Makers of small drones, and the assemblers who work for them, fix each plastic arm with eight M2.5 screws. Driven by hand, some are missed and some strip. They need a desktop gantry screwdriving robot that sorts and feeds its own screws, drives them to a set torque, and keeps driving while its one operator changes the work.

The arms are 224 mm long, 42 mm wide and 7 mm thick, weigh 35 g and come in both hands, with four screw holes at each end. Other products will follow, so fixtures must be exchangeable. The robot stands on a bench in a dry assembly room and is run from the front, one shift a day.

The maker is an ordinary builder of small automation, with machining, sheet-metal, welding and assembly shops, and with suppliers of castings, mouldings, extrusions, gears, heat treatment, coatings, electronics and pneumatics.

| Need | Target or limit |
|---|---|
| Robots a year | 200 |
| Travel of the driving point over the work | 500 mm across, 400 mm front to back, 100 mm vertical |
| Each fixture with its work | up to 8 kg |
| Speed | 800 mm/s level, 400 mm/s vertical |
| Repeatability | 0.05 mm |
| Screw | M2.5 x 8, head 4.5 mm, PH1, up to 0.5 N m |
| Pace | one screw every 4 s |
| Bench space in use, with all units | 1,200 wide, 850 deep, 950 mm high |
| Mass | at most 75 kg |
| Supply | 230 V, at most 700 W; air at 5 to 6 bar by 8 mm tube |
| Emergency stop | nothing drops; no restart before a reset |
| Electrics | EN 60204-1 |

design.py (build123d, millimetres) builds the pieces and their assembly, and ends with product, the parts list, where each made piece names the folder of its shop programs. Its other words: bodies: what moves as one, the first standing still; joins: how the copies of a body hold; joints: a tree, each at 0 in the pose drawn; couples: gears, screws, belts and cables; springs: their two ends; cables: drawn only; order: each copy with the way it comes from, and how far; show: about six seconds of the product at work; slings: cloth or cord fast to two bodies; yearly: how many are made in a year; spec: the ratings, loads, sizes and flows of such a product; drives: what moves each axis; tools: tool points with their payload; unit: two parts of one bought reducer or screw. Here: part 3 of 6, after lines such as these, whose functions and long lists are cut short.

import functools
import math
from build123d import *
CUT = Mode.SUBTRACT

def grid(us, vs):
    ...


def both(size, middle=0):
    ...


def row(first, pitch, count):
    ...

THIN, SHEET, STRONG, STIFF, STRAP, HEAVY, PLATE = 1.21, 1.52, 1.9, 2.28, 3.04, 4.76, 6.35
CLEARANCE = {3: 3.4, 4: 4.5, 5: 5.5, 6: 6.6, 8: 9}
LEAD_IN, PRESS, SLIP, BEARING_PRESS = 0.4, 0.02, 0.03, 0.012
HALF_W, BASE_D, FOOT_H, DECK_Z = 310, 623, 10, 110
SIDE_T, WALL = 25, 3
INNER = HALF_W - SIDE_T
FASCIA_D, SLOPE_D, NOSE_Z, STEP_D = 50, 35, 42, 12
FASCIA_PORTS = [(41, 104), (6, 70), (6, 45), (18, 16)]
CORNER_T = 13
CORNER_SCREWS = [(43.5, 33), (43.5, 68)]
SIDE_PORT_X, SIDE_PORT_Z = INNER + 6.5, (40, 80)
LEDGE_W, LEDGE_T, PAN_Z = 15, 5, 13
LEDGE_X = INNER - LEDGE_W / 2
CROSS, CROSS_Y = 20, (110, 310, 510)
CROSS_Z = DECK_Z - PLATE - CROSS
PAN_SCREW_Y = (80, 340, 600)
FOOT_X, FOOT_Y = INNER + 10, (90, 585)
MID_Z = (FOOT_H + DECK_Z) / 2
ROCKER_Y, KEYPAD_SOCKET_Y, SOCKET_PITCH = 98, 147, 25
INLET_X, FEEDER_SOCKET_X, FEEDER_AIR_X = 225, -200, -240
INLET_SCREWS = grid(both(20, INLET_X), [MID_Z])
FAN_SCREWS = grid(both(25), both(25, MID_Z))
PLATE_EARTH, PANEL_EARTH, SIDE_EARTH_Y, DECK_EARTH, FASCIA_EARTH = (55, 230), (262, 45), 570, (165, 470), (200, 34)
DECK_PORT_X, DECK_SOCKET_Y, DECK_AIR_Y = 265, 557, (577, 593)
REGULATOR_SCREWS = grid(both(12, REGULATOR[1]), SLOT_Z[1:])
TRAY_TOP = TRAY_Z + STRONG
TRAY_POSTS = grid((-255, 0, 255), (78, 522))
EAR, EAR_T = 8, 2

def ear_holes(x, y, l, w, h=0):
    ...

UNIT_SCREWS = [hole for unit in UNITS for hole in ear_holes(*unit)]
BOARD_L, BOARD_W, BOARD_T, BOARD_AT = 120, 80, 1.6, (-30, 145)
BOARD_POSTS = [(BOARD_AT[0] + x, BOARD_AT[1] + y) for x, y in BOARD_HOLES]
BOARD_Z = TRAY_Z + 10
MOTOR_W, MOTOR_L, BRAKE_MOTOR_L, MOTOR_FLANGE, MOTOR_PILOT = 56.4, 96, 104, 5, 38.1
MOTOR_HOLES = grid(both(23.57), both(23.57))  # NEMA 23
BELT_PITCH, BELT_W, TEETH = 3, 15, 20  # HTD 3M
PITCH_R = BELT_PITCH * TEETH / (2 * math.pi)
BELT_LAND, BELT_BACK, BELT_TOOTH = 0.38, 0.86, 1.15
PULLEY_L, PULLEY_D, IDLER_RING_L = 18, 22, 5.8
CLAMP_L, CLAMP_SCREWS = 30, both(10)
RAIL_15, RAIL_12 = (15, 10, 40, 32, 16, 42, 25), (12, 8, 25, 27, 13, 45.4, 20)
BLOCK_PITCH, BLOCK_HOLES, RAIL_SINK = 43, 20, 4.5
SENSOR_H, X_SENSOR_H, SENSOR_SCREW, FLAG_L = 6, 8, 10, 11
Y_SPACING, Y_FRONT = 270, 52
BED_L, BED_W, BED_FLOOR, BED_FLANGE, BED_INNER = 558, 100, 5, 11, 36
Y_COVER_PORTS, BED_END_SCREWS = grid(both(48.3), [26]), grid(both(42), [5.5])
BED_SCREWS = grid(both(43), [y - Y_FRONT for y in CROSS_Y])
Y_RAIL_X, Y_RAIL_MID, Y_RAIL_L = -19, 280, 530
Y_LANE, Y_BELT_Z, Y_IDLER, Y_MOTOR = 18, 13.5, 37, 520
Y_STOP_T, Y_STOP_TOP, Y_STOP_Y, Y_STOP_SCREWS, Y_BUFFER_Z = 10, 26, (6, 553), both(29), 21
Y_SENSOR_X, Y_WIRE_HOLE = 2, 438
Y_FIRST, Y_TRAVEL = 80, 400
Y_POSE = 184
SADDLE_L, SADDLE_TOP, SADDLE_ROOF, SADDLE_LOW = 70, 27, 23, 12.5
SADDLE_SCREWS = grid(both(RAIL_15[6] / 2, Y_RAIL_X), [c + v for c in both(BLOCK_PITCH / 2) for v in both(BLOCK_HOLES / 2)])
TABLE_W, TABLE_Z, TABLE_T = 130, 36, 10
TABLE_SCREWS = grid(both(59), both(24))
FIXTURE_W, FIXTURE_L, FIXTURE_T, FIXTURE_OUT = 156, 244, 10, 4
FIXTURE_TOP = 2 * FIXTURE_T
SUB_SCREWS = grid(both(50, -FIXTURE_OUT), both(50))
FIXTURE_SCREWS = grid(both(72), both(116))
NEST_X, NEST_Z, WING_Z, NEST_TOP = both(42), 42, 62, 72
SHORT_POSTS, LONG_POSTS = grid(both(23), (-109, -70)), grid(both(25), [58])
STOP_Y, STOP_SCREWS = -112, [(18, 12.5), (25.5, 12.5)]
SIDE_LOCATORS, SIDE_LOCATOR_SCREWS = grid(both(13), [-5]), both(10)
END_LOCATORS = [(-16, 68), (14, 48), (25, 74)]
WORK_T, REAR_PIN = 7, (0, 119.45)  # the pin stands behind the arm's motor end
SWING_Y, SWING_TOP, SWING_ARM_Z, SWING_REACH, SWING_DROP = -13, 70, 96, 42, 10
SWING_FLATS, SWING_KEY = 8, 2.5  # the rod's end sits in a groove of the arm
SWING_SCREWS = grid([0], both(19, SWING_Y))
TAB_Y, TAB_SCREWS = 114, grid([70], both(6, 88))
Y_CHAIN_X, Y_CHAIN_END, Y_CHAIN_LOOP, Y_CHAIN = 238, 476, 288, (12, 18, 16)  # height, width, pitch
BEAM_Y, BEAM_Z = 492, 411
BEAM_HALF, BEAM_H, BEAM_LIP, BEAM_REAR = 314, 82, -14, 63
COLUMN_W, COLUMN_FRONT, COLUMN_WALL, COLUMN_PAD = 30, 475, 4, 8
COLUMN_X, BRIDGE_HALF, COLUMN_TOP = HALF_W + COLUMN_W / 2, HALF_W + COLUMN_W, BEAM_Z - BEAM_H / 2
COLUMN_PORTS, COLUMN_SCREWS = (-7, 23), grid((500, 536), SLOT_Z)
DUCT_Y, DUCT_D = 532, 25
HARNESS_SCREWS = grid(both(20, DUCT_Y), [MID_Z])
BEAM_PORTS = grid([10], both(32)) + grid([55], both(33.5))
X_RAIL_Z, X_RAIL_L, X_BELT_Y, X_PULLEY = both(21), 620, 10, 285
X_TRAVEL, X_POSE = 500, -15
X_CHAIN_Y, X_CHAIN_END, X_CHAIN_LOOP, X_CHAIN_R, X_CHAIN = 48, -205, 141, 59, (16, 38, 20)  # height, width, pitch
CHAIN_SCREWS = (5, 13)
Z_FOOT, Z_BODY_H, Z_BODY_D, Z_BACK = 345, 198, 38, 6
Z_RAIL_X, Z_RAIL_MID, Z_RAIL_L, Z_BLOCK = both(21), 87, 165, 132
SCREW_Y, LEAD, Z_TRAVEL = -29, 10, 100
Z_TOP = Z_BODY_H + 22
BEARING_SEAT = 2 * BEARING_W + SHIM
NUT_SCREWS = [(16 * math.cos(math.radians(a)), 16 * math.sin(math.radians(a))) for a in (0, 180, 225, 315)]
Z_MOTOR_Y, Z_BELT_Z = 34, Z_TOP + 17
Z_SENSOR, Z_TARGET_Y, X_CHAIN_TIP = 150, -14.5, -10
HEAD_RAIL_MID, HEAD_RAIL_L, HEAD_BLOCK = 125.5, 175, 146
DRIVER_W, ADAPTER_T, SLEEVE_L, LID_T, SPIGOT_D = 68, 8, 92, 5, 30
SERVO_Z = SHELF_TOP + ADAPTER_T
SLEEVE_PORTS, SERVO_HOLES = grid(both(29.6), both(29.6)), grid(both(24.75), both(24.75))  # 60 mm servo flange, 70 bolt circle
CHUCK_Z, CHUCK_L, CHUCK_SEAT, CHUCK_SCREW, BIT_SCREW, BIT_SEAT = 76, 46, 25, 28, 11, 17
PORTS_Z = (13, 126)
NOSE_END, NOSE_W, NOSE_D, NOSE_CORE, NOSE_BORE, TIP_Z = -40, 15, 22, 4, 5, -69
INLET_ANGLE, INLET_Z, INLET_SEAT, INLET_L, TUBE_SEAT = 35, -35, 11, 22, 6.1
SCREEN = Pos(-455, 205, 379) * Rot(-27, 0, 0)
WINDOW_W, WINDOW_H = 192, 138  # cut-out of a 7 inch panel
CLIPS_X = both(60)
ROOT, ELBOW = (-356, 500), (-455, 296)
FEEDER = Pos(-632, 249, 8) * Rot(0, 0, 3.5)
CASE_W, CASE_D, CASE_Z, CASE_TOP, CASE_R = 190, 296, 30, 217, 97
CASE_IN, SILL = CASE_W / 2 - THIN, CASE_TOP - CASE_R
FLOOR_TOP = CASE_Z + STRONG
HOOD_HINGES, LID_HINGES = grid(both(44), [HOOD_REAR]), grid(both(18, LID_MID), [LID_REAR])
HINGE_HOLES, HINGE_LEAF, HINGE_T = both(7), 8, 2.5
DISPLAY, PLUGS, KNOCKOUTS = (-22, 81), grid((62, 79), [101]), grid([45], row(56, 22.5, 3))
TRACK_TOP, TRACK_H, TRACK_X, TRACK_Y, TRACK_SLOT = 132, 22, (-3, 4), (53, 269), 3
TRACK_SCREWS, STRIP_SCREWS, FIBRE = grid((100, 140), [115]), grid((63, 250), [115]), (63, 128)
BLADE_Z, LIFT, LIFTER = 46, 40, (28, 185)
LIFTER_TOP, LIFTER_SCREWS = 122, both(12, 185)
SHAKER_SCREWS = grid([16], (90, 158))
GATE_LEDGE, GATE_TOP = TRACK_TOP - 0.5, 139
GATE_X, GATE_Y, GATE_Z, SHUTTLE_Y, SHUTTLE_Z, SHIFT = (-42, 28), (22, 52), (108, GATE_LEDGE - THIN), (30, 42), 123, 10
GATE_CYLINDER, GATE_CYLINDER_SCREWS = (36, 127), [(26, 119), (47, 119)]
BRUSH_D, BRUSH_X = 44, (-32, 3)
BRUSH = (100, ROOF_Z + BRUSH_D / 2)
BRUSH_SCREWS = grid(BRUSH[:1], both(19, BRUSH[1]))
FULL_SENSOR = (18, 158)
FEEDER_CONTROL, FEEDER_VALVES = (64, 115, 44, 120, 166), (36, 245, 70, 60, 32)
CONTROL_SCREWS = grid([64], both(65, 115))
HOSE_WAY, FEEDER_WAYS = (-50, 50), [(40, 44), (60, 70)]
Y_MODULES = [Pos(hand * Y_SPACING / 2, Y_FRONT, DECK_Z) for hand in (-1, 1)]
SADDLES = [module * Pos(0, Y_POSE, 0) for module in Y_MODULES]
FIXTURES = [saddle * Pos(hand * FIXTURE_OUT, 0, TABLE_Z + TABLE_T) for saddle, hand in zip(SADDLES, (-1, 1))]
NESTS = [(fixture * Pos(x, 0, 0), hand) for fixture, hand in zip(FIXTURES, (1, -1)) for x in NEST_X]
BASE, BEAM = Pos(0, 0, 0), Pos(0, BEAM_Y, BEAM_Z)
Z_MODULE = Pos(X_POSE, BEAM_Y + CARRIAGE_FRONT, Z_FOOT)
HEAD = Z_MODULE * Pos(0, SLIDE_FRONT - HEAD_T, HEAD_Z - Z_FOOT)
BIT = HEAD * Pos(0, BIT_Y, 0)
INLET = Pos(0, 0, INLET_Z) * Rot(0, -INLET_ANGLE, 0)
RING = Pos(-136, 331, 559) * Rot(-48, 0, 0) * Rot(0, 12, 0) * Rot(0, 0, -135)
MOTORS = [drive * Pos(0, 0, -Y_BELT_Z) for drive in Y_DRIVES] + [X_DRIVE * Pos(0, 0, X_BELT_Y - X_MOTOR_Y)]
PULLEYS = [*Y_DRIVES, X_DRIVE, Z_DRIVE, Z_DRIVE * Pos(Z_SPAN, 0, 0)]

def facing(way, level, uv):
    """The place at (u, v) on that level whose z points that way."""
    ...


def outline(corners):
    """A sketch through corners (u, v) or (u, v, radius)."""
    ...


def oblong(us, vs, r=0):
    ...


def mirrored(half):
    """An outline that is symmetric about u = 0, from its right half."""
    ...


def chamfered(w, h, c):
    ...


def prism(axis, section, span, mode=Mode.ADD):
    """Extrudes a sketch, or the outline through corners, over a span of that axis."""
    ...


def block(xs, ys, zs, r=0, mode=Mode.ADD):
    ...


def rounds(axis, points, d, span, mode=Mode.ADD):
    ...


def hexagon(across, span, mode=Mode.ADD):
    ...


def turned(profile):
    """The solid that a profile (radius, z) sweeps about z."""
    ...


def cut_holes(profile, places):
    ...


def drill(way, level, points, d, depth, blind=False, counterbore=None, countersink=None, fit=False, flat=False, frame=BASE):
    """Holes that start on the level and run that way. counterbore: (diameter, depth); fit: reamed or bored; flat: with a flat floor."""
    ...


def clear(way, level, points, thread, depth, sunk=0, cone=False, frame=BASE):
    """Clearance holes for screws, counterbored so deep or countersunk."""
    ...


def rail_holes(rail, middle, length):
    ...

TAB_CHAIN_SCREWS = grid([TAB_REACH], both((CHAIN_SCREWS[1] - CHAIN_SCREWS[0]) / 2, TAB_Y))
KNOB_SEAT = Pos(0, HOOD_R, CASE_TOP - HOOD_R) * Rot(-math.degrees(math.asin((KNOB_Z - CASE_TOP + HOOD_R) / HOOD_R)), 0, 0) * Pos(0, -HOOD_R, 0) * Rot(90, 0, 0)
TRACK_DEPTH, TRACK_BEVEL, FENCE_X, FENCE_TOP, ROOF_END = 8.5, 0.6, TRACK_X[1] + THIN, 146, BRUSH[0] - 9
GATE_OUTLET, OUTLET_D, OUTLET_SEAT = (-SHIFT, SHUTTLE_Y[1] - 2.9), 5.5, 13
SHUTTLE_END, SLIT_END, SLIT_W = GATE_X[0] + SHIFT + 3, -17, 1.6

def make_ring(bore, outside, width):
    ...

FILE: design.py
# ======== Bought: guides and drives

BLOCK_THREAD = {RAIL_15: 4, RAIL_12: 3.5}


def rail_section(rail, play=0):
    w, h = rail[0] / 2 + play, rail[1] + play
    return mirrored([(w, 0), (w, h - 4), (w - 1, h - 3), (w, h - 2), (w, h)])


def make_rail(rail, length):
    with BuildPart() as bar:
        prism("X", rail_section(rail), both(length / 2))
        drill("-Z", rail[1], grid(rail_holes(rail, 0, length), [0]), 3.5, rail[1], counterbore=(6, RAIL_SINK))
    return bar.part


def block_holes(rail):
    return grid(both(BLOCK_HOLES / 2), both(rail[6] / 2))


def make_rail_block(rail):
    width, height, length = rail[3:6]
    with BuildPart() as runner:
        block(both(length / 2), both(width / 2), (rail[1] / 2 - 1, height), 1)
        prism("X", rail_section(rail, 0.05), both(length / 2), CUT)
        rounds("Z", block_holes(rail), 3, (height - BLOCK_THREAD[rail], height), CUT)
    return runner.part


def motor_case(width, length, flange, holes, hole, pilot, shaft, corner):
    """Square case behind a flange, relieved at the corners for the screws, with the encoder's cap at its tail."""
    with BuildPart() as case:
        prism("Z", chamfered(width, width, corner), (24 - length, 0))
        prism("Z", chamfered(width - 2, width - 2, corner), (-length, 24 - length))
        for u, v in holes:
            block((u - math.copysign(4.3, u), 2 * u), (v - math.copysign(4.3, v), 2 * v), (-length, -flange), 4, CUT)
        rounds("Z", [(0, 0)], pilot[0], (0, pilot[1]))
        rounds("Z", holes, hole, (-flange, 0), CUT)
        rounds("Z", [(0, 0)], shaft + 0.1, (-SHAFT_INSIDE, pilot[1]), CUT)
    return case.part


SHAFT_INSIDE, SERVO_L, SERVO_FLANGE = 50, 88, 6


def make_axis_motor():
    return motor_case(MOTOR_W, MOTOR_L, MOTOR_FLANGE, MOTOR_HOLES, 5, (MOTOR_PILOT - 0.05, 1.6), 8, 2)


def make_brake_motor():
    return motor_case(MOTOR_W, BRAKE_MOTOR_L, MOTOR_FLANGE, MOTOR_HOLES, 5, (MOTOR_PILOT - 0.05, 1.6), 8, 2)


def make_servo():
    return motor_case(60, SERVO_L, SERVO_FLANGE, SERVO_HOLES, 4.5, (49.96, 3), 14, 5.5)


def make_motor_shaft(d, length):
    with BuildPart() as shaft:
        rounds("Z", [(0, 0)], d, (0.05 - SHAFT_INSIDE, length))
        block((d / 2 - 0.5, d), both(d), (length - 15, length), mode=CUT)
    return shaft.part


def toothed_wheel(bore, flanged=True):
    land = PITCH_R - BELT_LAND
    with BuildPart() as wheel:
        with BuildSketch(Plane.XY.offset(-PULLEY_L / 2)):
            Circle(land)
            with PolarLocations(land - 0.25, TEETH, 180 / TEETH):
                Circle(1, mode=CUT)
        extrude(amount=PULLEY_L)
        for hand in (-1, 1) * flanged:
            rounds("Z", [(0, 0)], PULLEY_D, (hand * (PULLEY_L / 2 - 1.1), hand * PULLEY_L / 2))
        rounds("Z", [(0, 0)], bore, both(PULLEY_L / 2), CUT)
    return wheel.part


def make_pulley(flanged=True):
    with BuildPart() as pulley:
        add(toothed_wheel(8, flanged))
        for axis in "XY":
            rounds(axis, [(0, 0)], 4, (0, PULLEY_D / 2), CUT)
    return pulley.part


def make_idler_wheel():
    with BuildPart() as wheel:
        add(toothed_wheel(9))
        for hand in (-1, 1):
            rounds("Z", [(0, 0)], 11 - BEARING_PRESS, (hand * (PULLEY_L / 2 - 5), hand * PULLEY_L / 2), CUT)
    return wheel.part


def make_belt(span):
    """Round two equal pulleys that stand a span apart."""
    def on_belt(s, depth):
        turned_by, s = divmod(s, span + math.pi * PITCH_R)
        angle = max(s - span, 0) / PITCH_R
        x, y = min(s, span) + (PITCH_R - depth) * math.sin(angle), (PITCH_R - depth) * math.cos(angle)
        return (span - x, -y) if turned_by else (x, y)

    tooth = [(-0.9, BELT_LAND), (-0.4, BELT_LAND + BELT_TOOTH), (0.4, BELT_LAND + BELT_TOOTH), (0.9, BELT_LAND)]
    teeth = [on_belt(middle + u, depth) for middle in row(BELT_PITCH / 2, BELT_PITCH, round(2 * span / BELT_PITCH) + TEETH) for u, depth in tooth]
    with BuildPart() as belt:
        with BuildSketch(Plane.XY.offset(-BELT_W / 2)):
            with Locations((span / 2, 0)):
                SlotCenterToCenter(span, 2 * (PITCH_R + BELT_BACK))
            add(outline(teeth), mode=CUT)
        extrude(amount=BELT_W)
    return belt.part


SCREW_SHOULDER, SCREW_END, LOCK_NUT_H, NUT_FLANGE = Z_TOP - BEARING_SEAT, Z_BELT_Z + PULLEY_L / 2, 7, 10


def make_ball_screw():
    with BuildPart() as screw:
        rounds("Z", [(0, 0)], 8, (-5, SCREW_END))
        add(turned([(0, 0), (5, 0), (6, 1), (6, SCREW_SHOULDER), (0, SCREW_SHOULDER)]))
        block(both(4), (-5, -3.5), (SCREW_END - 15, SCREW_END), mode=CUT)
    return screw.part


def make_ball_nut():
    with BuildPart() as nut:
        rounds("Z", [(0, 0)], 40, (0, NUT_FLANGE))
        block(both(20), both(15), (0, NUT_FLANGE), mode=Mode.INTERSECT)
        rounds("Z", [(0, 0)], 23.96, (-22, 0))
        rounds("Z", [(0, 0)], 12.1, (-22, NUT_FLANGE), CUT)
        rounds("Z", NUT_SCREWS, 4.5, (0, NUT_FLANGE), CUT)
    return nut.part


def make_lock_nut():
    with BuildPart() as nut:
        rounds("Z", [(0, 0)], 11.5, (0, 2))
        hexagon(13, (2, LOCK_NUT_H))
        rounds("Z", [(0, 0)], 8, (0, LOCK_NUT_H), CUT)
    return nut.part


SENSOR_SEAT = 2.5


def make_home_sensor(high):
    """Inductive switch; the flat one senses over the origin, the high one at its end toward +y. The lead leaves toward -y."""
    with BuildPart() as sensor:
        block(both(4), (-SENSOR_SCREW - 9, 4), (0, high), 1)
        clear("-Z", high, [(0, -SENSOR_SCREW)], 3, high, sunk=high - SENSOR_SEAT)
    return sensor.part


CHAIN_WALL = 1.5


def chain_link(length, height, width, outer, floor=0):
    """Two cheeks and two cross bars; an end link has a floor with two holes in place of the bars."""
    inset = 0 if outer else 0.5
    with BuildPart() as link:
        for hand in (-1, 1):
            prism("Y", chamfered(length + 0.6 * height, height - inset, 0.25 * height), (hand * (width / 2 - inset), hand * (width / 2 - inset - 1)))
        for hand in [floor] if floor else (-1, 1):
            block(both(0.45 * length if floor else 0.3 * length), both(width / 2 - 0.7), (hand * (height / 2 - CHAIN_WALL), hand * height / 2))
        if floor:
            rounds("Z", grid(both((CHAIN_SCREWS[1] - CHAIN_SCREWS[0]) / 2), [0]), CLEARANCE[3], both(height), CUT)
    return link.part


def chain_line(fixed, loop, r, moving, count):
    """Places along a chain: on from its fixed end, round the loop, and straight to its moving end."""
    reach = Vector(*moving) - Vector(loop, fixed[1] + r)
    wrap = math.atan2(reach.Y, reach.X) % math.tau + math.asin(r / reach.length)
    run, back = loop - fixed[0], math.sqrt(reach.length**2 - r**2)
    places = []
    for s in row(0, (run + r * wrap + back) / count, count + 1):
        angle, on = min(max(s - run, 0) / r, wrap), max(s - run - r * wrap, 0)
        places.append((min(fixed[0] + s, loop) + r * math.sin(angle) + on * math.cos(wrap), fixed[1] + r - r * math.cos(angle) + on * math.sin(wrap)))
    return places


def drag_chain(pivots, height, width, pitch):
    pivots = [(pivots[0][0] - pitch, pivots[0][1]), *pivots, (pivots[-1][0] - pitch, pivots[-1][1])]
    with BuildPart() as chain:
        links = []
        for k, (a, b) in enumerate(zip(pivots, pivots[1:])):
            link = chain_link(math.dist(a, b), height, width, k % 2 == 0, {0: -1, len(pivots) - 2: 1}.get(k, 0))
            links.append(link.moved(Pos((a[0] + b[0]) / 2, 0, (a[1] + b[1]) / 2) * Rot(0, -math.degrees(math.atan2(b[1] - a[1], b[0] - a[0])), 0)))
        add(links)
    return chain.part


CHAIN_MID = sum(CHAIN_SCREWS) / 2
X_CHAIN_LINE = chain_line((X_CHAIN_END + CHAIN_MID + X_CHAIN[2] / 2, BEAM_Z + BEAM_H / 2 + X_CHAIN[0] / 2), X_CHAIN_LOOP, X_CHAIN_R,
                          (X_POSE + X_CHAIN_TIP + CHAIN_MID + X_CHAIN[2] / 2, Z_FOOT + Z_BODY_H + X_CHAIN[0] / 2), 33)
TAB_TOP = DECK_Z + TABLE_Z + TABLE_T + FIXTURE_TOP + STRAP
Y_CHAIN_LINE = chain_line((CHAIN_MID + Y_CHAIN[2] / 2 - Y_CHAIN_END, DECK_Z + Y_CHAIN[0] / 2), -Y_CHAIN_LOOP, (TAB_TOP - DECK_Z) / 2,
                          (Y_CHAIN[2] / 2 - Y_FRONT - Y_POSE - TAB_Y, TAB_TOP + Y_CHAIN[0] / 2), 21)  # along -y


def make_x_chain():
    return drag_chain(X_CHAIN_LINE, *X_CHAIN)


def make_y_chain():
    return drag_chain(Y_CHAIN_LINE, *Y_CHAIN)


# ======== Bought: pneumatics and head

CYLINDER_CAPS, CYLINDER_TAIL, CAP_W, ROD_END = ((0, 19), (118, 140)), 194, 19, -57
PORT_FACES = [facing("+X", CAP_W / 2, (0, z)) * Rot(0, 0, turn) for z, turn in zip(PORTS_Z, (70, 200))]
REEDS_Z, BARREL_D, BAND_T, BAND_W = (30, 100), 17.3, 0.3, 5


def make_ram_cylinder():
    """16 x 75, with an adjusting screw in its tail."""
    tail = CYLINDER_CAPS[1][1]
    with BuildPart() as cylinder:
        rounds("Z", [(0, 0)], 16, (-14, CYLINDER_TAIL))
        rounds("Z", [(0, 0)], BARREL_D, (0, tail))
        for cap in CYLINDER_CAPS:
            prism("Z", chamfered(CAP_W, CAP_W, 4), cap)
        hexagon(19, (tail, tail + 6))
        hexagon(16, (CYLINDER_TAIL - 7, CYLINDER_TAIL - 2))
        rounds("Z", [(0, 0)], 6.1, (-14, 100), CUT)
        rounds("Z", [(0, 0)], 6, (CYLINDER_TAIL - 14, CYLINDER_TAIL), CUT)
        rounds("X", grid([0], PORTS_Z), 5, (CAP_W / 2 - 5, CAP_W), CUT)
    return cylinder.part


def make_ram_rod():
    with BuildPart() as rod:
        rounds("Z", [(0, 0)], 6, (ROD_END, 100))
    return rod.part


THROTTLE_PORT = (20, 0, 8)


def make_throttle():
    with BuildPart() as throttle:
        rounds("Z", [(0, 0)], 5, (-4, 0))
        hexagon(8, (0, 3))
        rounds("Z", [(0, 0)], 10, (3, 13))
        hexagon(7, (13, 18))
        rounds("Z", [(0, 0)], 3.5, (18, 22))
        rounds("Z", [(0, 0)], 7, (22, 27))
        rounds("X", [THROTTLE_PORT[1:]], 8.5, (0, THROTTLE_PORT[0]))
        rounds("X", [THROTTLE_PORT[1:]], 4.1, (8, THROTTLE_PORT[0]), CUT)
    return throttle.part


def make_reed_switch():
    with BuildPart() as switch:
        block(both(3), (7.5, 14), both(9), 1)
        rounds("Z", [(0, 0)], BARREL_D, both(9), CUT)
        rounds("Z", [(0, 0)], BARREL_D + 2 * BAND_T, both(BAND_W / 2), CUT)
    return switch.part


def make_lead_fitting(d, length, bore):
    with BuildPart() as fitting:
        add(turned([(bore / 2, -length / 2), (d / 2, -length / 2, 1.5), (d / 2, -1), (d / 2 - 1, 0), (d / 2, 1), (d / 2, length / 2, 1.5), (bore / 2, length / 2)]))
    return fitting.part


RELIEF_L = 76

def make_spindle_gland():
    with BuildPart() as gland:
        rounds("Z", [(0, 0)], 16, (-LID_T, 8))
        hexagon(19, (0, 4))
        hexagon(18, (8, 17))
        add(turned([(0, 17), *[(6.5 - 0.02 * z + rib, z + step) for z in row(17, 4, 14) for rib, step in ((0.8, 0), (0.8, 2.5), (0, 2.5), (0, 3.9))], (5, RELIEF_L), (0, RELIEF_L)]))
        rounds("Z", [(0, 0)], 7.2, (-LID_T, RELIEF_L), CUT)
    return gland.part


BIT_TIP, BIT_TOP = -2, CHUCK_Z + BIT_SEAT  # at full stroke the point is 8 past the jaws; with them 4 above the work, the cushion gives 13 at the first thread and 5 at the seat


def make_bit():
    with BuildPart() as bit:
        add(turned([(0, BIT_TIP), (0.4, BIT_TIP), (1.25, BIT_TIP + 2), (1.25, 42), (1.99, 46), (1.99, BIT_TOP), (0, BIT_TOP)]))
        block(both(2), (1.5, 3), both(3, CHUCK_Z + BIT_SCREW), mode=CUT)
        for x, y in grid((-1, 1), (-1, 1)):  # cross point
            block((0.3 * x, 2 * x), (0.3 * y, 2 * y), (BIT_TIP, BIT_TIP + 3), mode=CUT)
    return bit.part


RING_T = 16


def make_ring_sensor():
    with BuildPart() as sensor:
        rounds("Z", [(0, 0)], 36, both(RING_T / 2))
        prism("Z", [(-15.5, -9), (0, -36, 4), (15.5, -9)], both(RING_T / 2))
        rounds("Z", [(0, 0)], HOSE_D - 0.04, both(RING_T / 2), CUT)
    return sensor.part


HOSE_D, HOSE_GRIP, HOSE_END = 7, 9, 12
HOSE_CURVE = [(-60, 314, 380), (-94, 317, 424), (-120, 314, 470), (-138, 315, 514)]


def make_feed_hose():
    """Its last stretch, from the ring sensor to the nose, where it is pushed over the tube."""
    mouth, ring = Plane(BIT * INLET * Pos(0, 0, INLET_SEAT + INLET_L)), Plane(RING)
    entry = ring.origin - ring.z_dir * HOSE_END
    with BuildPart() as hose:
        with BuildLine() as path:
            Spline(mouth.origin, *HOSE_CURVE, entry, tangents=(mouth.z_dir, ring.z_dir))
            Line(entry, ring.origin + ring.z_dir * HOSE_END)
        with BuildSketch(mouth):
            Circle(HOSE_D / 2)
            Circle(NOSE_BORE / 2, mode=CUT)
        sweep(path=path.wire())
        add(make_ring(5.96, HOSE_D + 0.8, HOSE_GRIP).moved(mouth.location * Pos(0, 0, -HOSE_GRIP)))
    return hose.part


SWING_FLANGE, SWING_FLOOR, SWING_R = 6, FIXTURE_TOP + 12, 14
SWING_PORT = Rot(0, 0, -45) * facing("+X", SWING_R, (0, 62)) * Rot(0, 0, -90)


def make_swing_cylinder():
    with BuildPart() as cylinder:
        block(both(10), both(25), (FIXTURE_TOP, FIXTURE_TOP + SWING_FLANGE), 4)
        add(turned([(0, FIXTURE_TOP), (SWING_R, FIXTURE_TOP), (SWING_R, SWING_TOP, 1), (0, SWING_TOP)]))
        cut_ports([SWING_PORT])
        rounds("Z", [(0, 0)], 10.1, (SWING_FLOOR, SWING_TOP), CUT)
        rounds("Z", [(x, y - SWING_Y) for x, y in SWING_SCREWS], 4.5, (FIXTURE_TOP, FIXTURE_TOP + SWING_FLANGE), CUT)
    return cylinder.part


def make_swing_rod():
    with BuildPart() as rod:
        rounds("Z", [(0, 0)], 10, (SWING_FLOOR + SWING_DROP + 2, SWING_ARM_Z + SWING_KEY))
        for hand in (-1, 1):
            block((hand * SWING_FLATS / 2, hand * 6), both(5), both(SWING_KEY + 1, SWING_ARM_Z + SWING_KEY), mode=CUT)
        rounds("Z", [(0, 0)], 5, (SWING_ARM_Z - 9, SWING_ARM_Z + SWING_KEY), CUT)
    return rod.part


def make_drone_arm():
    left = [(-4.5, -105.9), (-12, -103.8), (-12, -93, 3), (-16, -88, 3), (-16, -79, 3), (-6.9, -68, 8), (-6.9, 56, 8), (-9.8, 62), (-9.8, 80, 3), (-22, 88, 6), (-22, 108, 8), (-6, 118, 8)]
    right = [(12, 116, 8), (20, 100, 8), (18.8, 84), (18.8, 68, 5), (6.9, 58), (6.9, -68, 8), (16, -79, 3), (16, -88, 3), (12, -93, 3), (12, -103.8), (4.5, -105.9)]
    with BuildPart() as arm:
        prism("Z", left + right, both(WORK_T / 2))
        rounds("Z", grid(both(9), (-99, -84)) + grid(both(8, -1), both(8, 99)), 3, both(WORK_T / 2), CUT)
    return arm.part


GAUGE_Z, REGULATOR_W = -21, 38


def make_regulator():
    half = REGULATOR_W / 2
    with BuildPart() as regulator:
        block(both(half), both(half), (-40, -STRONG), 5)
        rounds("Z", [(0, 0)], 26, (-STRONG, 12))
        add(turned([(0, 12), (13, 12), (13, 18), (12.5, 19), (11.5, 40, 2), (0, 40)]))
        rounds("Y", [(0, GAUGE_Z)], 14, both(half + 14))
        for hand in (-1, 1):
            rounds("Y", [(0, GAUGE_Z)], 8.1, (hand * half, hand * (half + 14)), CUT)
        rounds("X", [(0, GAUGE_Z)], 10, (-half, 8 - half), CUT)
    return regulator.part


def make_gauge():
    with BuildPart() as gauge:
        add(turned([(0, -7), (5, -7), (5, 0), (6.5, 0), (6.5, 7), (20, 7, 3), (20, 30, 1), (18, 30), (18, 28.5), (0, 28.5)]))
    return gauge.part


def make_ring_nut():
    with BuildPart() as nut:
        add(turned(oblong((13, 17.5), (0, 9))))
        with PolarLocations(18.2, 16):
            Cylinder(1.6, 30, mode=CUT)
    return nut.part



def panel_part(d, depth, rim, bore=0):
    """A round part whose threaded barrel passes through a panel at z = 0."""
    with BuildPart() as body:
        add(turned([(0, -depth), (d / 2, -depth), (d / 2, 0), *rim]))
        if bore:
            rounds("Z", [(0, 0)], bore, (-depth, rim[-1][1] + 9), CUT)
    return body.part


BUTTON_DEPTH, STOP_DEPTH = 34, 44


def make_button():
    return panel_part(19, BUTTON_DEPTH, [(11, 0), (11, 0.8), (9.6, 2), (8.1, 2), (8.1, -3), (0, -3)])


def make_button_cap():
    with BuildPart() as cap:
        add(turned([(0, -3), (8, -3), (8, 2, 0.6), (0, 2)]))
    return cap.part


def make_stop_button():
    return panel_part(22, STOP_DEPTH, [(14.5, 0), (14.5, 9, 1.5), (8.1, 9), (8.1, 0), (0, 0)])


def make_stop_mushroom():
    with BuildPart() as head:
        add(turned([(0, 0), (8, 0), (8, 14), (18, 14, 1), (18, 21, 2.5), (14, 23), (13, 22), (12, 23.3), (8.5, 23.6), (8.5, 22.6), (0, 22.6)]))
    return head.part


def snap_body(w, h, depth, panel, r):
    """The body of a part that snaps into a cut-out of that size."""
    block(both(w / 2 - 0.1), both(h / 2 - 0.1), (-depth, 0), r)
    for hand in (-1, 1):
        prism("X", [(hand * (h / 2 - 0.2), -panel), (hand * (h / 2 + 0.5), -panel), (hand * (h / 2 - 0.2), -panel - 5)], both(w / 4))


SWITCH_DEPTH = 25


def make_mains_switch():
    with BuildPart() as switch:
        snap_body(13, 28.5, 16, WALL, 1.7)
        for x, y in grid(both(3.5), both(10)):  # blade tabs
            block(both(2.4, x), both(0.4, y), (-SWITCH_DEPTH, -16))
        block(both(8), both(16), (0, 2.5), 1.5)
        block(both(5.1), both(11.6), (-3, 2.5), mode=CUT)
    return switch.part


def make_rocker():
    with BuildPart() as rocker:
        prism("X", [(-11.5, -3), (11.5, -3), (11.5, 3, 0.5), (0, 3.5, 15), (-11.5, 7, 0.5)], both(5))
    return rocker.part


def make_keypad_socket():
    with BuildPart() as socket:
        block(both(15.5), both(6.25), (0, 1), 1.5)
        block(both(8.2), both(4), (-9, 7), 2)
        rounds("Z", grid(both(SOCKET_PITCH / 2), [0]), 3.2, (0, 1), CUT)
    return socket.part


PLUG_END = 34


def make_keypad_plug():
    with BuildPart() as plug:
        prism("Y", mirrored([(17, 3), (17, 17, 3)]), both(7.5))
        rounds("X", [(0, 10)], 9, (17, PLUG_END))
        block(both(8.2), both(4), (3, 7), 2, CUT)
        rounds("X", [(0, 10)], 5.1, (20, PLUG_END), CUT)
    return plug.part


KEYPAD_W, KEYPAD_D, KEYPAD_H = 118, 65, 22


def make_keypad():
    with BuildPart() as keypad:
        block(both(KEYPAD_W / 2), both(KEYPAD_D / 2), (0, KEYPAD_H), 7)
        fillet(keypad.faces().sort_by(Axis.Z)[-1].edges(), 3)
        seam = both(0.3, KEYPAD_H / 2)  # where the case's halves meet
        block(both(KEYPAD_W / 2), both(KEYPAD_D / 2), seam, mode=CUT)
        block(both(KEYPAD_W / 2 - 0.6), both(KEYPAD_D / 2 - 0.6), seam, 6.4)
        rounds("Z", grid(row(-44, 14, 3) + row(16, 14, 3), row(-19, 13, 4)), 8, (KEYPAD_H, KEYPAD_H + 1.5))
        rounds("Z", grid(both(4), [22]), 3, (KEYPAD_H, KEYPAD_H + 1))
    return keypad.part


def make_mains_inlet():
    with BuildPart() as inlet:
        block(both(25), both(18), (0, 3), 4)
        block(both(13.6), both(15.9), (-24, 0), 2)
        prism("Z", mirrored([(12, -4, 1), (12, 7), (7, 12.5)]), (-13, 3), CUT)
        for x, y in ((-7, 2), (7, 2), (0, 6)):
            block(both(1, x), both(2, y), (-13, 0))
        block(both(11), (-14, -7), (3, 4), 1)  # fuse drawer
        rounds("Z", [(x - INLET_X, 0) for x, z in INLET_SCREWS], 3.4, (0, 3), CUT)
    return inlet.part


FAN_T = 15


def make_fan():
    with BuildPart() as fan:
        block(both(30), both(30), (0, FAN_T), 4)
        rounds("Z", [(0, 0)], 57, (0, FAN_T), CUT)
        rounds("Z", [(0, 0)], 26, (0, FAN_T - 1))
        block(both(29), both(1.5), (0, 2))
        for k in range(7):
            with Locations(Rot(0, 0, k * 360 / 7) * Pos(19, 0, 8) * Rot(40, 0, 0)):
                Box(16, 13, 1)
        rounds("Z", [(x, z - MID_Z) for x, z in FAN_SCREWS], 4.4, (0, FAN_T), CUT)
    return fan.part


def make_feeder_socket():  # with its plug
    return panel_part(16, 12, [(9.5, 0), (9.5, 10), (8, 10), (8, 30), (5, 36), (0, 36)], 6.1)


def make_air_bulkhead():
    return panel_part(10, 16, [(7, 0), (7, 4), (5.5, 4), (5.5, 15), (0, 15)], 6.1)


DECK_UNION, DECK_SOCKET_DEPTH = (16, 12), 12  # below and above the deck's top


def make_deck_union():
    depth, top = DECK_UNION
    return panel_part(8, depth, [(6, 0), (6, 3), (4.5, 3), (4.5, top - 3), (5, top - 3), (5, top), (0, top)], 4.1)


def make_fixture_socket():  # with its plug
    return panel_part(12, DECK_SOCKET_DEPTH, [(7.5, 0), (7.5, 6), (6.5, 6), (6.5, 22), (4, 24), (4, 29), (0, 29)])


HARNESS_FLANGE, HARNESS_END = 3, 40


def make_harness_socket():
    with BuildPart() as socket:
        block(both(25), both(16), (0, HARNESS_FLANGE), 3)
        block(both(14), both(13), (0, 16), 2)
        block(both(1.5), (13, 14.2), (0, 16))  # key
        rounds("Z", [(y - DUCT_Y, 0) for y, z in HARNESS_SCREWS], CLEARANCE[3], (0, HARNESS_FLANGE), CUT)
    return socket.part


def make_harness_plug():
    with BuildPart() as plug:
        block(both(16), both(16), (6, HARNESS_END), 3)
        block(both(14), both(13), (6, 16), 2, CUT)
        block(both(1.6), (13, 14.3), (6, 16), mode=CUT)
    return plug.part


TERMINAL_D, TERMINAL_H = 12, 14


def make_unit(l, w, h):
    """A cased unit."""
    with BuildPart() as unit:
        block(both(l / 2), both(w / 2), (0, h), 1.5)
        block(both(l / 2 - 4), (-w / 2, TERMINAL_D - w / 2), (TERMINAL_H, h), mode=CUT)
        for x in row(13 - l / 2, 9, int(l - 20) // 9):
            block(both(0.5, x), (-w / 2, TERMINAL_D - w / 2), (TERMINAL_H, TERMINAL_H + 5))
        for x, y in ear_holes(0, 0, l, w):
            block(both(EAR / 2 + 1, x), both(6, y), (0, EAR_T))
        rounds("Z", ear_holes(0, 0, l, w), 4.5, (0, EAR_T), CUT)
    return unit.part


def make_valve_block(l, w, h):  # four solenoid valves on a manifold
    with BuildPart() as valves:
        block(both(l / 2), both(w / 2), (0, TERMINAL_H), 1)
        for x in row(-24, 16, 4):
            block(both(7.5, x), (TERMINAL_D - w / 2, w / 2), (TERMINAL_H, h), 1)
        for x, y in ear_holes(0, 0, l, w):
            block(both(EAR / 2 + 1, x), both(6, y), (0, EAR_T))
        rounds("Z", ear_holes(0, 0, l, w), 4.5, (0, EAR_T), CUT)
    return valves.part


def make_grommet(hole, wall):
    r = hole / 2
    with BuildPart() as grommet:
        add(turned([(r - 1.8, -wall - 1.5), (r + 1, -wall - 1.5), (r + 1.8, -wall), (r, -wall), (r, 0), (r + 1.8, 0), (r + 1, 1.5), (r - 1.8, 1.5)]))
    return grommet.part


def make_cable_gland():
    with BuildPart() as gland:
        add(turned([(0, -8), (6, -8), (6, 5.5), (8.4, 5.5), (8.35, 16), (7.95, 17.1), (6, 22), (0, 22)]))
        hexagon(15, (0, 3.5))
        rounds("Z", [(0, 0)], 6.8, (-8, 22), CUT)
    return gland.part


TAG_T, TOOTHED_T = 0.8, 0.5


def make_earth_tag():
    with BuildPart() as tag:
        rounds("Z", [(0, 0)], 8.5, (0, TAG_T))
        block(both(2), (-15, 0), (0, TAG_T))
        rounds("Y", [(0, 2)], 4, (-15, -8))
        rounds("Z", [(0, 0)], 4.3, (0, TAG_T), CUT)
    return tag.part


BEZEL_W, BEZEL_H, BEZEL_T, GLASS_W, GLASS_H, GLASS_Z, PANEL_D = 204, 146, 5, 154, 86, 2, 32
CLIP_Y, CLIP_T, CLIP_SCREW_Z = 13, 4, WINDOW_H / 2 + 5


def make_touch_panel():
    with BuildPart() as panel:
        prism("Y", oblong(both(BEZEL_W / 2), both(BEZEL_H / 2), 4), (-BEZEL_T, 0))
        chamfer(panel.faces().sort_by(Axis.Y)[0].edges(), 2)
        prism("Y", oblong(both(WINDOW_W / 2 - 0.5), both(WINDOW_H / 2 - 0.5), 2), (0, PANEL_D))
        block(both(GLASS_W / 2), (-BEZEL_T, 2 - BEZEL_T), both(GLASS_H / 2, GLASS_Z), mode=CUT)
        rounds("Y", [(-60, 59)], 3, (-BEZEL_T, 0.5 - BEZEL_T), CUT)  # power lamp
        for x, hand in grid(CLIPS_X, (-1, 1)):
            block(both(5, x), (CLIP_Y, CLIP_Y + CLIP_T), (hand * (WINDOW_H / 2 - 5), hand * WINDOW_H / 2), mode=CUT)
    return panel.part


def make_pane(w, h):
    with BuildPart() as pane:
        block(both(w / 2), (-1, 0), both(h / 2))
    return pane.part


def make_panel_clip():  # hooks into the panel; its screw bears on the box
    with BuildPart() as clip:
        block(both(5), (CLIP_Y, CLIP_Y + CLIP_T), (WINDOW_H / 2 - 5, CLIP_SCREW_Z + 5))
        rounds("Y", [(0, CLIP_SCREW_Z)], 4, (CLIP_Y, CLIP_Y + CLIP_T), CUT)
    return clip.part


# ======== Bought: feeder

DISPLAY_PANE = (84, 46)


def make_feeder_display():
    with BuildPart() as display:
        snap_body(86, 48, 14, THIN, 1)
        block(both(47.5), both(28.5), (0, 2), 4)
        block(both(DISPLAY_PANE[0] / 2), both(DISPLAY_PANE[1] / 2), (0.7, 2), mode=CUT)
    return display.part


def make_hole_plug():
    with BuildPart() as plug:
        add(turned([(4.8, -6), (5.7, -6), (6.4, -THIN), (5.95, -THIN), (5.95, 0), (7.75, 0), (7.75, 0.8), (5, 2, 8), (0, 2.3), (0, 0), (4.8, 0)]))
    return plug.part


def hinge_leaf(hand):
    """About its pin; the fixed leaf lies toward +y and has the outer knuckles."""
    with BuildPart() as leaf:
        block(both(12), (hand * (HINGE_T + 0.1), hand * (HINGE_LEAF + 5)), (-HINGE_T, 0), 1)
        for span in [(-12, -4.1), (4.1, 12)] if hand > 0 else [(-4, 4)]:
            rounds("X", [(0, 0)], 2 * HINGE_T, span)
            block(span, (0, hand * (HINGE_T + 2)), (-HINGE_T, 0))
        rounds("X", [(0, 0)], 2.5 if hand > 0 else 2.6, both(12), Mode.ADD if hand > 0 else CUT)
        rounds("Z", grid(HINGE_HOLES, [hand * HINGE_LEAF]), 3, (-HINGE_T, 0), CUT)
    return leaf.part


def make_knob():
    with BuildPart() as knob:
        add(turned([(1.5, 0), (4, 0), (3.5, 5), (6.5, 7, 2), (6.5, 14, 3), (0, 14), (0, 8), (1.5, 8)]))
    return knob.part


LIFTER_PLATE, LIFTER_RODS = LIFTER_TOP - 8, grid(LIFTER[:1], both(12, LIFTER[1]))
LIFTER_PORTS = [facing("+X", LIFTER[0] + 8.5, (LIFTER[1], z)) for z in (60, 100)]


def cut_ports(places):
    cut_holes([(2.5, 0), (2.5, -5), (0, -5)], places)


def make_lifter_cylinder():
    with BuildPart() as cylinder:
        block(both(8.5, LIFTER[0]), both(21, LIFTER[1]), (FLOOR_TOP, LIFTER_PLATE), 2)
        rounds("Z", LIFTER_RODS, 6.1, (FLOOR_TOP + 12, LIFTER_PLATE), CUT)
        rounds("Z", LIFTER_RODS, 4, (FLOOR_TOP, FLOOR_TOP + 8), CUT)
        cut_ports(LIFTER_PORTS)
    return cylinder.part


def make_lifter_rods():
    with BuildPart() as rods:
        block(both(8, LIFTER[0]), both(20, LIFTER[1]), (LIFTER_PLATE, LIFTER_TOP), 2)
        rounds("Z", LIFTER_RODS, 6, (FLOOR_TOP + 13, LIFTER_PLATE))
        rounds("Z", LIFTER_RODS, 4, (LIFTER_PLATE, LIFTER_TOP), CUT)
    return rods.part


SHAKER_FOOT, SHAKER_WEB, LEAF_LEAN = FLOOR_TOP + 5, FENCE_X + 4, 8


def make_vibrator():  # a coil between two leaf springs; they lean back from the gate, so the track rises as it swings toward it
    front, rear = SHAKER_SCREWS[0][1], SHAKER_SCREWS[1][1]
    xs = (TRACK_X[1], 27)
    with BuildPart() as shaker:
        block(xs, (front - 6, rear + 5), (FLOOR_TOP, SHAKER_FOOT))
        block(xs, (front + 7, rear - 7), (SHAKER_FOOT, 55))
        for y in (front + 7, rear - 17):
            prism("X", [(y, 55), (y + 2, 55), (y + 2 + LEAF_LEAN, 98), (y + LEAF_LEAN, 98)], xs)
        block((8, 24), both(13, (front + rear) / 2), (55, 88), 4)
        block(xs, (front + 5, rear - 7), (98, 108))
        block((FENCE_X, SHAKER_WEB), (front + 5, rear - 9), (108, 121))
        rounds("Z", SHAKER_SCREWS, 4.5, (FLOOR_TOP, SHAKER_FOOT), CUT)
        rounds("X", TRACK_SCREWS, 3.4, (FENCE_X, SHAKER_WEB), CUT)
    return shaker.part


GATE_CYLINDER_L, GATE_CYLINDER_H = 26, 25
GATE_PORTS = [Pos(x, GATE_CYLINDER[0], GATE_CYLINDER[1] + GATE_CYLINDER_H / 2) * Rot(0, 0, 90) for x in (-48, -62)]
BLAST_PORT = Pos(*GATE_OUTLET, GATE_TOP) * Rot(0, 0, 90)


def make_gate_cylinder():
    span = (GATE_X[0] - GATE_CYLINDER_L, GATE_X[0])
    with BuildPart() as cylinder:
        prism("X", oblong(GATE_Y, both(GATE_CYLINDER_H / 2, GATE_CYLINDER[1]), 3), span)
        cut_ports(GATE_PORTS)
        rounds("X", [GATE_CYLINDER], 6.1, (span[0] + 2, span[1]), CUT)
        rounds("X", GATE_CYLINDER_SCREWS, 3.4, span, CUT)
    return cylinder.part


def make_gate_rod():
    with BuildPart() as rod:
        rounds("X", [GATE_CYLINDER], 6, (GATE_X[0] - GATE_CYLINDER_L + 2 + SHIFT, SHUTTLE_END))
        rounds("X", [GATE_CYLINDER], 4, (SHUTTLE_END, SHUTTLE_END + 7))
    return rod.part


BRUSH_MOTOR_END = -CASE_IN + 36


def make_brush_motor():
    with BuildPart() as motor:
        rounds("X", [BRUSH], 48, (-CASE_IN, 3 - CASE_IN))
        rounds("X", [BRUSH], 28, (3 - CASE_IN, BRUSH_MOTOR_END - 8))
        rounds("X", [BRUSH], 14, (BRUSH_MOTOR_END - 8, BRUSH_MOTOR_END))
        rounds("X", [BRUSH], 6.1, (8 - CASE_IN, BRUSH_MOTOR_END), CUT)
        rounds("X", BRUSH_SCREWS, 3, (-CASE_IN, 3 - CASE_IN), CUT)
    return motor.part


def make_brush_shaft():
    with BuildPart() as shaft:
        rounds("X", [BRUSH], 6, (8.05 - CASE_IN, BRUSH_X[1]))
        block(BRUSH_X, both(3, BRUSH[0]), both(0.5, BRUSH[1] + 3), mode=CUT)
    return shaft.part


def make_brush():
    with BuildPart() as brush:
        rounds("X", [BRUSH], BRUSH_D, BRUSH_X)
        rounds("X", [BRUSH], 5.95, BRUSH_X, CUT)
        block(BRUSH_X, both(3, BRUSH[0]), both(0.5, BRUSH[1] + 3))
    return brush.part


CONTROL_FACE = FEEDER_CONTROL[0] - FEEDER_CONTROL[2] / 2
FULL_SCREWS = grid([64], both(8, FULL_SENSOR[1]))


def make_feeder_control():
    x, y, w, l, h = FEEDER_CONTROL
    with BuildPart() as box:
        block(both(w / 2, x), both(l / 2, y), (FLOOR_TOP, FLOOR_TOP + h), 2)
        block(both(7, x), both(l / 2 + 10, y), (FLOOR_TOP, FLOOR_TOP + EAR_T))
        rounds("Z", CONTROL_SCREWS, 4.5, (FLOOR_TOP, FLOOR_TOP + EAR_T), CUT)
        rounds("X", FULL_SCREWS, 3, (CONTROL_FACE, CONTROL_FACE + 7), CUT)
    return box.part


def make_full_sensor():
    with BuildPart() as sensor:
        block((CONTROL_FACE - FULL_SENSOR[0] + 2, CONTROL_FACE), both(8, FULL_SCREWS[0][0]), both(15, FULL_SENSOR[1]), 1.5)
        rounds("X", FULL_SCREWS, 3.4, (0, CONTROL_FACE), CUT)
    return sensor.part


FIBRE_THREAD, FIBRE_L = 3.5, 8


def make_fibre_head():  # looks across the slot, and out through the far wall if no screw hangs there
    with BuildPart() as head:
        rounds("Z", [(0, 0)], 3, (-FIBRE_THREAD, FIBRE_L))
        hexagon(5.5, (0, 2.5))
    return head.part


# ======== Where the fasteners go

def on(frames, place=BASE):
    return [frame * place for frame in (frames if isinstance(frames, list) else [frames])]


def driven(frames, way, level, points):
    """Places of screws whose heads bear on the level and whose shanks run that way."""
    back = {"+": "-", "-": "+"}[way[0]] + way[1]
    return [frame * facing(back, level, uv) for frame in on(frames) for uv in points]


def either_side(frames, level, points):
    """The same from both sides, along x."""
    return driven(frames, "+X", -level, points) + driven(frames, "-X", level, points)


def each(frames, *groups):
    """Groups of (way, level, points), frame by frame."""
    return [place for frame in frames for group in groups for place in driven(frame, *group)]


UPRIGHT = Rot(90, 0, 0) * Rot(0, 0, 90)
Y_RAILS = on(Y_MODULES, Pos(Y_RAIL_X, Y_RAIL_MID, BED_FLOOR) * Rot(0, 0, 90))
X_RAILS = [BEAM * Pos(0, 0, z) * Rot(90, 0, 0) for z in X_RAIL_Z]
Z_RAILS = [Z_MODULE * Pos(x, -Z_BACK, Z_RAIL_MID) * UPRIGHT for x in Z_RAIL_X]
HEAD_RAIL = HEAD * Pos(0, 0, HEAD_RAIL_MID) * UPRIGHT
SENSORS = [
    *on(Y_MODULES, Pos(Y_SENSOR_X, Y_FIRST + Y_TRAVEL, BED_FLOOR)),
    BEAM * Pos(-X_TRAVEL / 2, 0, -BEAM_H / 2) * Rot(180, 0, 0),
    Z_MODULE * Pos(0, -Z_BACK, Z_SENSOR) * Rot(90, 0, 0) * Rot(0, 0, 180),
]
SUB_PLATES = [FIXTURES[0] * Rot(0, 0, 180), FIXTURES[1]]
TABS = [fixture * Pos(0, 0, FIXTURE_TOP + STRAP / 2) * Rot(0, turn, 0) for fixture, turn in zip(FIXTURES, (180, 0))]
EARTHS = [  # each on bare metal, under a serrated washer
    Pos(*PLATE_EARTH, TRAY_TOP), *[Pos(hand * LEDGE_X, SIDE_EARTH_Y, CROSS_Z) * Rot(0, 0, -90 * hand) for hand in (1, -1)], facing("-Z", DECK_Z - PLATE, DECK_EARTH) * Rot(0, 0, 90),
    facing("-Y", BASE_D, PANEL_EARTH) * Rot(0, 0, 180), Pos(*FASCIA_EARTH, FOOT_H + WALL) * Rot(0, 0, 180),
]
HARNESS = facing("+X", -INNER, (DUCT_Y, MID_Z))
DECK_UNIONS, DECK_SOCKETS = grid(both(DECK_PORT_X), DECK_AIR_Y), grid(both(DECK_PORT_X), [DECK_SOCKET_Y])
SWINGS = on(FIXTURES, Pos(0, SWING_Y, 0))
NEST_FRAMES = [nest for nest, hand in NESTS]
END_PLACES = [nest * Pos(hand * x, y, NEST_TOP) for nest, hand in NESTS for x, y in END_LOCATORS]
BALL_SCREW = Z_MODULE * Pos(0, SCREW_Y, 0)
SERVO = BIT * Pos(0, 0, SERVO_Z) * Rot(180, 0, 0) * Rot(0, 0, -90)
JAWS = [BIT * Rot(0, 0, turn) for turn in (0, 180)]
PIVOTS = [Pos(*ROOT, 0), Pos(*ELBOW, 0)]
ARM = Pos(*ROOT, 0) * Rot(0, 0, math.degrees(math.atan2(ELBOW[1] - ROOT[1], ELBOW[0] - ROOT[0])))
CLIPS = [SCREEN * Rot(0, turn, 0) * Pos(x, 0, 0) for turn in (0, 180) for x in CLIPS_X]
HINGES = [FEEDER * Pos(x, y, CASE_TOP + HINGE_T) for x, y in HOOD_HINGES + LID_HINGES]
REAR = Pos(0, BASE_D + STRONG, MID_Z) * Rot(-90, 0, 0)
RIGHT_WALL = Pos(HALF_W, 0, MID_Z) * Rot(0, 90, 0) * Rot(0, 0, 90)
DISPLAY_AT = FEEDER * Pos(DISPLAY[0], 0, DISPLAY[1])
KNOB = FEEDER * KNOB_SEAT
GLAND_NUT = FEEDER * facing("-Y", CASE_D - THIN, FEEDER_WAYS[1])
SLOT_NUTS = [facing(way, hand * (HALF_W - 2), uv) for way, hand, points in (("-X", -1, REGULATOR_SCREWS + COLUMN_SCREWS), ("+X", 1, COLUMN_SCREWS)) for uv in points]
SENSOR_PLUG, FERRITE = (-100, 354, 558), ((290, 220, 133), (10, 6, 2))
CAP, BUTTON, SUNK, SET = "ISO4762 M", "ISO7380 M", "ISO10642 M", "ISO4026 M"


def on_tabs(level, points):
    return [place for fixture, hand in zip(FIXTURES, (-1, 1)) for place in driven(fixture, "-Z", FIXTURE_TOP + STRAP + level, [(hand * x, y) for x, y in points])]


# Set screws, tension bolts, the screws of belt clamps, flags, clamp arms and head, and all screws inside the feeder go in with medium thread lock.
SCREWS = {
    "Cross member screw": (CAP + "5x16", driven(BASE, "-Z", CROSS_Z + CROSS - 9, grid(both(LEDGE_X), CROSS_Y))),
    "Corner screw": (CAP + "5x20", driven(BASE, "+Y", FASCIA_D - CORNER_T + 5.5, grid(both(SIDE_PORT_X), SIDE_PORT_Z))),
    "Fascia cap screw": (BUTTON + "4x8", either_side(BASE, HALF_W + SHEET, FASCIA_PORTS + CORNER_SCREWS)),
    "Rear panel screw": (BUTTON + "5x12", driven(BASE, "-Y", BASE_D + STRONG, grid(both(SIDE_PORT_X), SIDE_PORT_Z))),
    "Inlet screw": (BUTTON + "3x8", driven(BASE, "-Y", BASE_D + STRONG + 3, INLET_SCREWS)),
    "Fan screw": (BUTTON + "4x25", driven(BASE, "-Y", BASE_D + STRONG, FAN_SCREWS)),
    "Socket screw": (BUTTON + "3x6", driven(BASE, "-X", HALF_W + 1, grid(both(SOCKET_PITCH / 2, KEYPAD_SOCKET_Y), [MID_Z]))),
    "Pan screw": (BUTTON + "4x8", driven(BASE, "+Z", PAN_Z - SHEET, grid(both(LEDGE_X), PAN_SCREW_Y))),
    "Electrical plate screw": (BUTTON + "4x8", driven(BASE, "-Z", TRAY_TOP, TRAY_POSTS)),
    "Unit screw": (CAP + "4x6", driven(BASE, "-Z", TRAY_TOP + EAR_T, UNIT_SCREWS)),
    "Earth screw": (CAP + "4x6", driven(EARTHS[:4], "-Z", TOOTHED_T + TAG_T, [(0, 0)])),
    "Earth bolt": (BUTTON + "4x8", driven(BASE, "-Y", BASE_D + STRONG, [PANEL_EARTH]) + driven(BASE, "+Z", FOOT_H, [FASCIA_EARTH])),
    "Harness screw": (BUTTON + "3x6", driven(BASE, "-X", HARNESS_FLANGE - INNER, HARNESS_SCREWS)),
    "Board screw": (BUTTON + "3x6", driven(BASE, "-Z", BOARD_Z + BOARD_T, BOARD_POSTS)),
    "Foot screw": (CAP + "5x10", driven(BASE, "+Z", FOOT_H - 4, grid(both(FOOT_X), FOOT_Y))),
    "Regulator screw": (BUTTON + "5x8", driven(BASE, "+X", -HALF_W - STRONG, REGULATOR_SCREWS)),
    "Column screw": (CAP + "5x10", either_side(BASE, HALF_W + COLUMN_WALL, COLUMN_SCREWS)),
    "Bed screw": (CAP + "5x20", driven(Y_MODULES, "-Z", BED_FLANGE - 5.5, BED_SCREWS)),
    "Y rail screw": (CAP + "3x10", driven(Y_RAILS, "-Z", RAIL_15[1] - RAIL_SINK, grid(rail_holes(RAIL_15, 0, Y_RAIL_L), [0]))),
    "Motor screw": (CAP + "4x10", driven(MOTORS, "+Z", -MOTOR_FLANGE, MOTOR_HOLES)),
    "Pulley set screw": (SET + "4x4", driven(PULLEYS, "-X", 7.5, [(0, 0)])),  # on the shaft's flat
    "Pulley lock screw": (SET + "4x4", driven(PULLEYS, "-Y", 8, [(0, 0)])),
    "Stop block screw": (CAP + "4x20", driven(Y_MODULES, "-Z", Y_STOP_TOP - 5, grid(Y_STOP_SCREWS, Y_STOP_Y))),
    "Y tension bolt": (CAP + "4x16", driven(Y_MODULES, "+Y", Y_STOP_Y[0] - Y_STOP_T / 2 + 4.5, [(Y_LANE, Y_BELT_Z)])),
    "Sensor screw": (CAP + "3x6", driven(SENSORS, "-Z", SENSOR_SEAT, [(0, -SENSOR_SCREW)])),
    "Saddle screw": (CAP + "3x6", driven(SADDLES, "-Z", SADDLE_TOP - 3.3, SADDLE_SCREWS)),
    "Y clamp screw": (SUNK + "3x10", driven(SADDLES, "-Z", SADDLE_TOP, grid([Y_LANE], CLAMP_SCREWS))),
    "Y flag screw": (SUNK + "3x10", driven(SADDLES, "-Z", SADDLE_TOP, [(Y_SENSOR_X, 0)])),
    "Y cover screw": (BUTTON + "3x8", each(Y_MODULES, ("+Y", -SHEET, Y_COVER_PORTS), ("-Y", BED_L + SHEET, Y_COVER_PORTS))),
    "End plate screw": (BUTTON + "4x8", each(Y_MODULES, ("+Y", -SHEET, BED_END_SCREWS), ("-Y", BED_L + SHEET, BED_END_SCREWS))),
    "Table screw": (CAP + "5x12", driven(SADDLES, "-Z", TABLE_Z + TABLE_T - 5.5, TABLE_SCREWS)),

    "Sub plate screw": (CAP + "4x12", driven(SUB_PLATES, "-Z", FIXTURE_T - 4.5, SUB_SCREWS)),
    "Fixture screw": (CAP + "4x12", driven(FIXTURES, "-Z", FIXTURE_TOP - 4.5, FIXTURE_SCREWS)),
    "Short post screw": (CAP + "4x40", driven(NEST_FRAMES, "-Z", NEST_TOP - 20, SHORT_POSTS)),
    "Long post screw": (CAP + "4x55", driven(NEST_FRAMES, "-Z", NEST_TOP - 4.5, LONG_POSTS)),
    "Locator screw": (CAP + "3x12", [place for nest, hand in NESTS for place in driven(nest, "-Z", NEST_TOP + 4.5, [
        *[(-hand * x, STOP_Y + y) for x, y in STOP_SCREWS], *[(x, y + v) for x, y in SIDE_LOCATORS for v in SIDE_LOCATOR_SCREWS], *[(hand * x, y) for x, y in END_LOCATORS]])]),
    "Swing cylinder screw": (CAP + "4x12", driven(FIXTURES, "-Z", FIXTURE_TOP + SWING_FLANGE, SWING_SCREWS)),
    "Clamp arm screw": (CAP + "5x16", driven(SWINGS, "-Z", SWING_ARM_Z + 10, [(0, 0)])),
    "Tab screw": (BUTTON + "4x8", on_tabs(0, TAB_SCREWS)),
    "Y chain screw": (BUTTON + "3x6", driven(BASE, "-Z", DECK_Z + CHAIN_WALL, grid(both(Y_CHAIN_X), [Y_CHAIN_END - s for s in CHAIN_SCREWS]))),
    "Tab chain screw": (BUTTON + "3x5", on_tabs(CHAIN_WALL, TAB_CHAIN_SCREWS)),
    "End block screw": (CAP + "5x30", either_side(BEAM, BRIDGE_HALF - 8, BEAM_PORTS)),
    "Bridge screw": (CAP + "6x80", driven(BEAM, "-Z", BEAM_H / 2 - 17, grid(both(COLUMN_X), COLUMN_PORTS))),
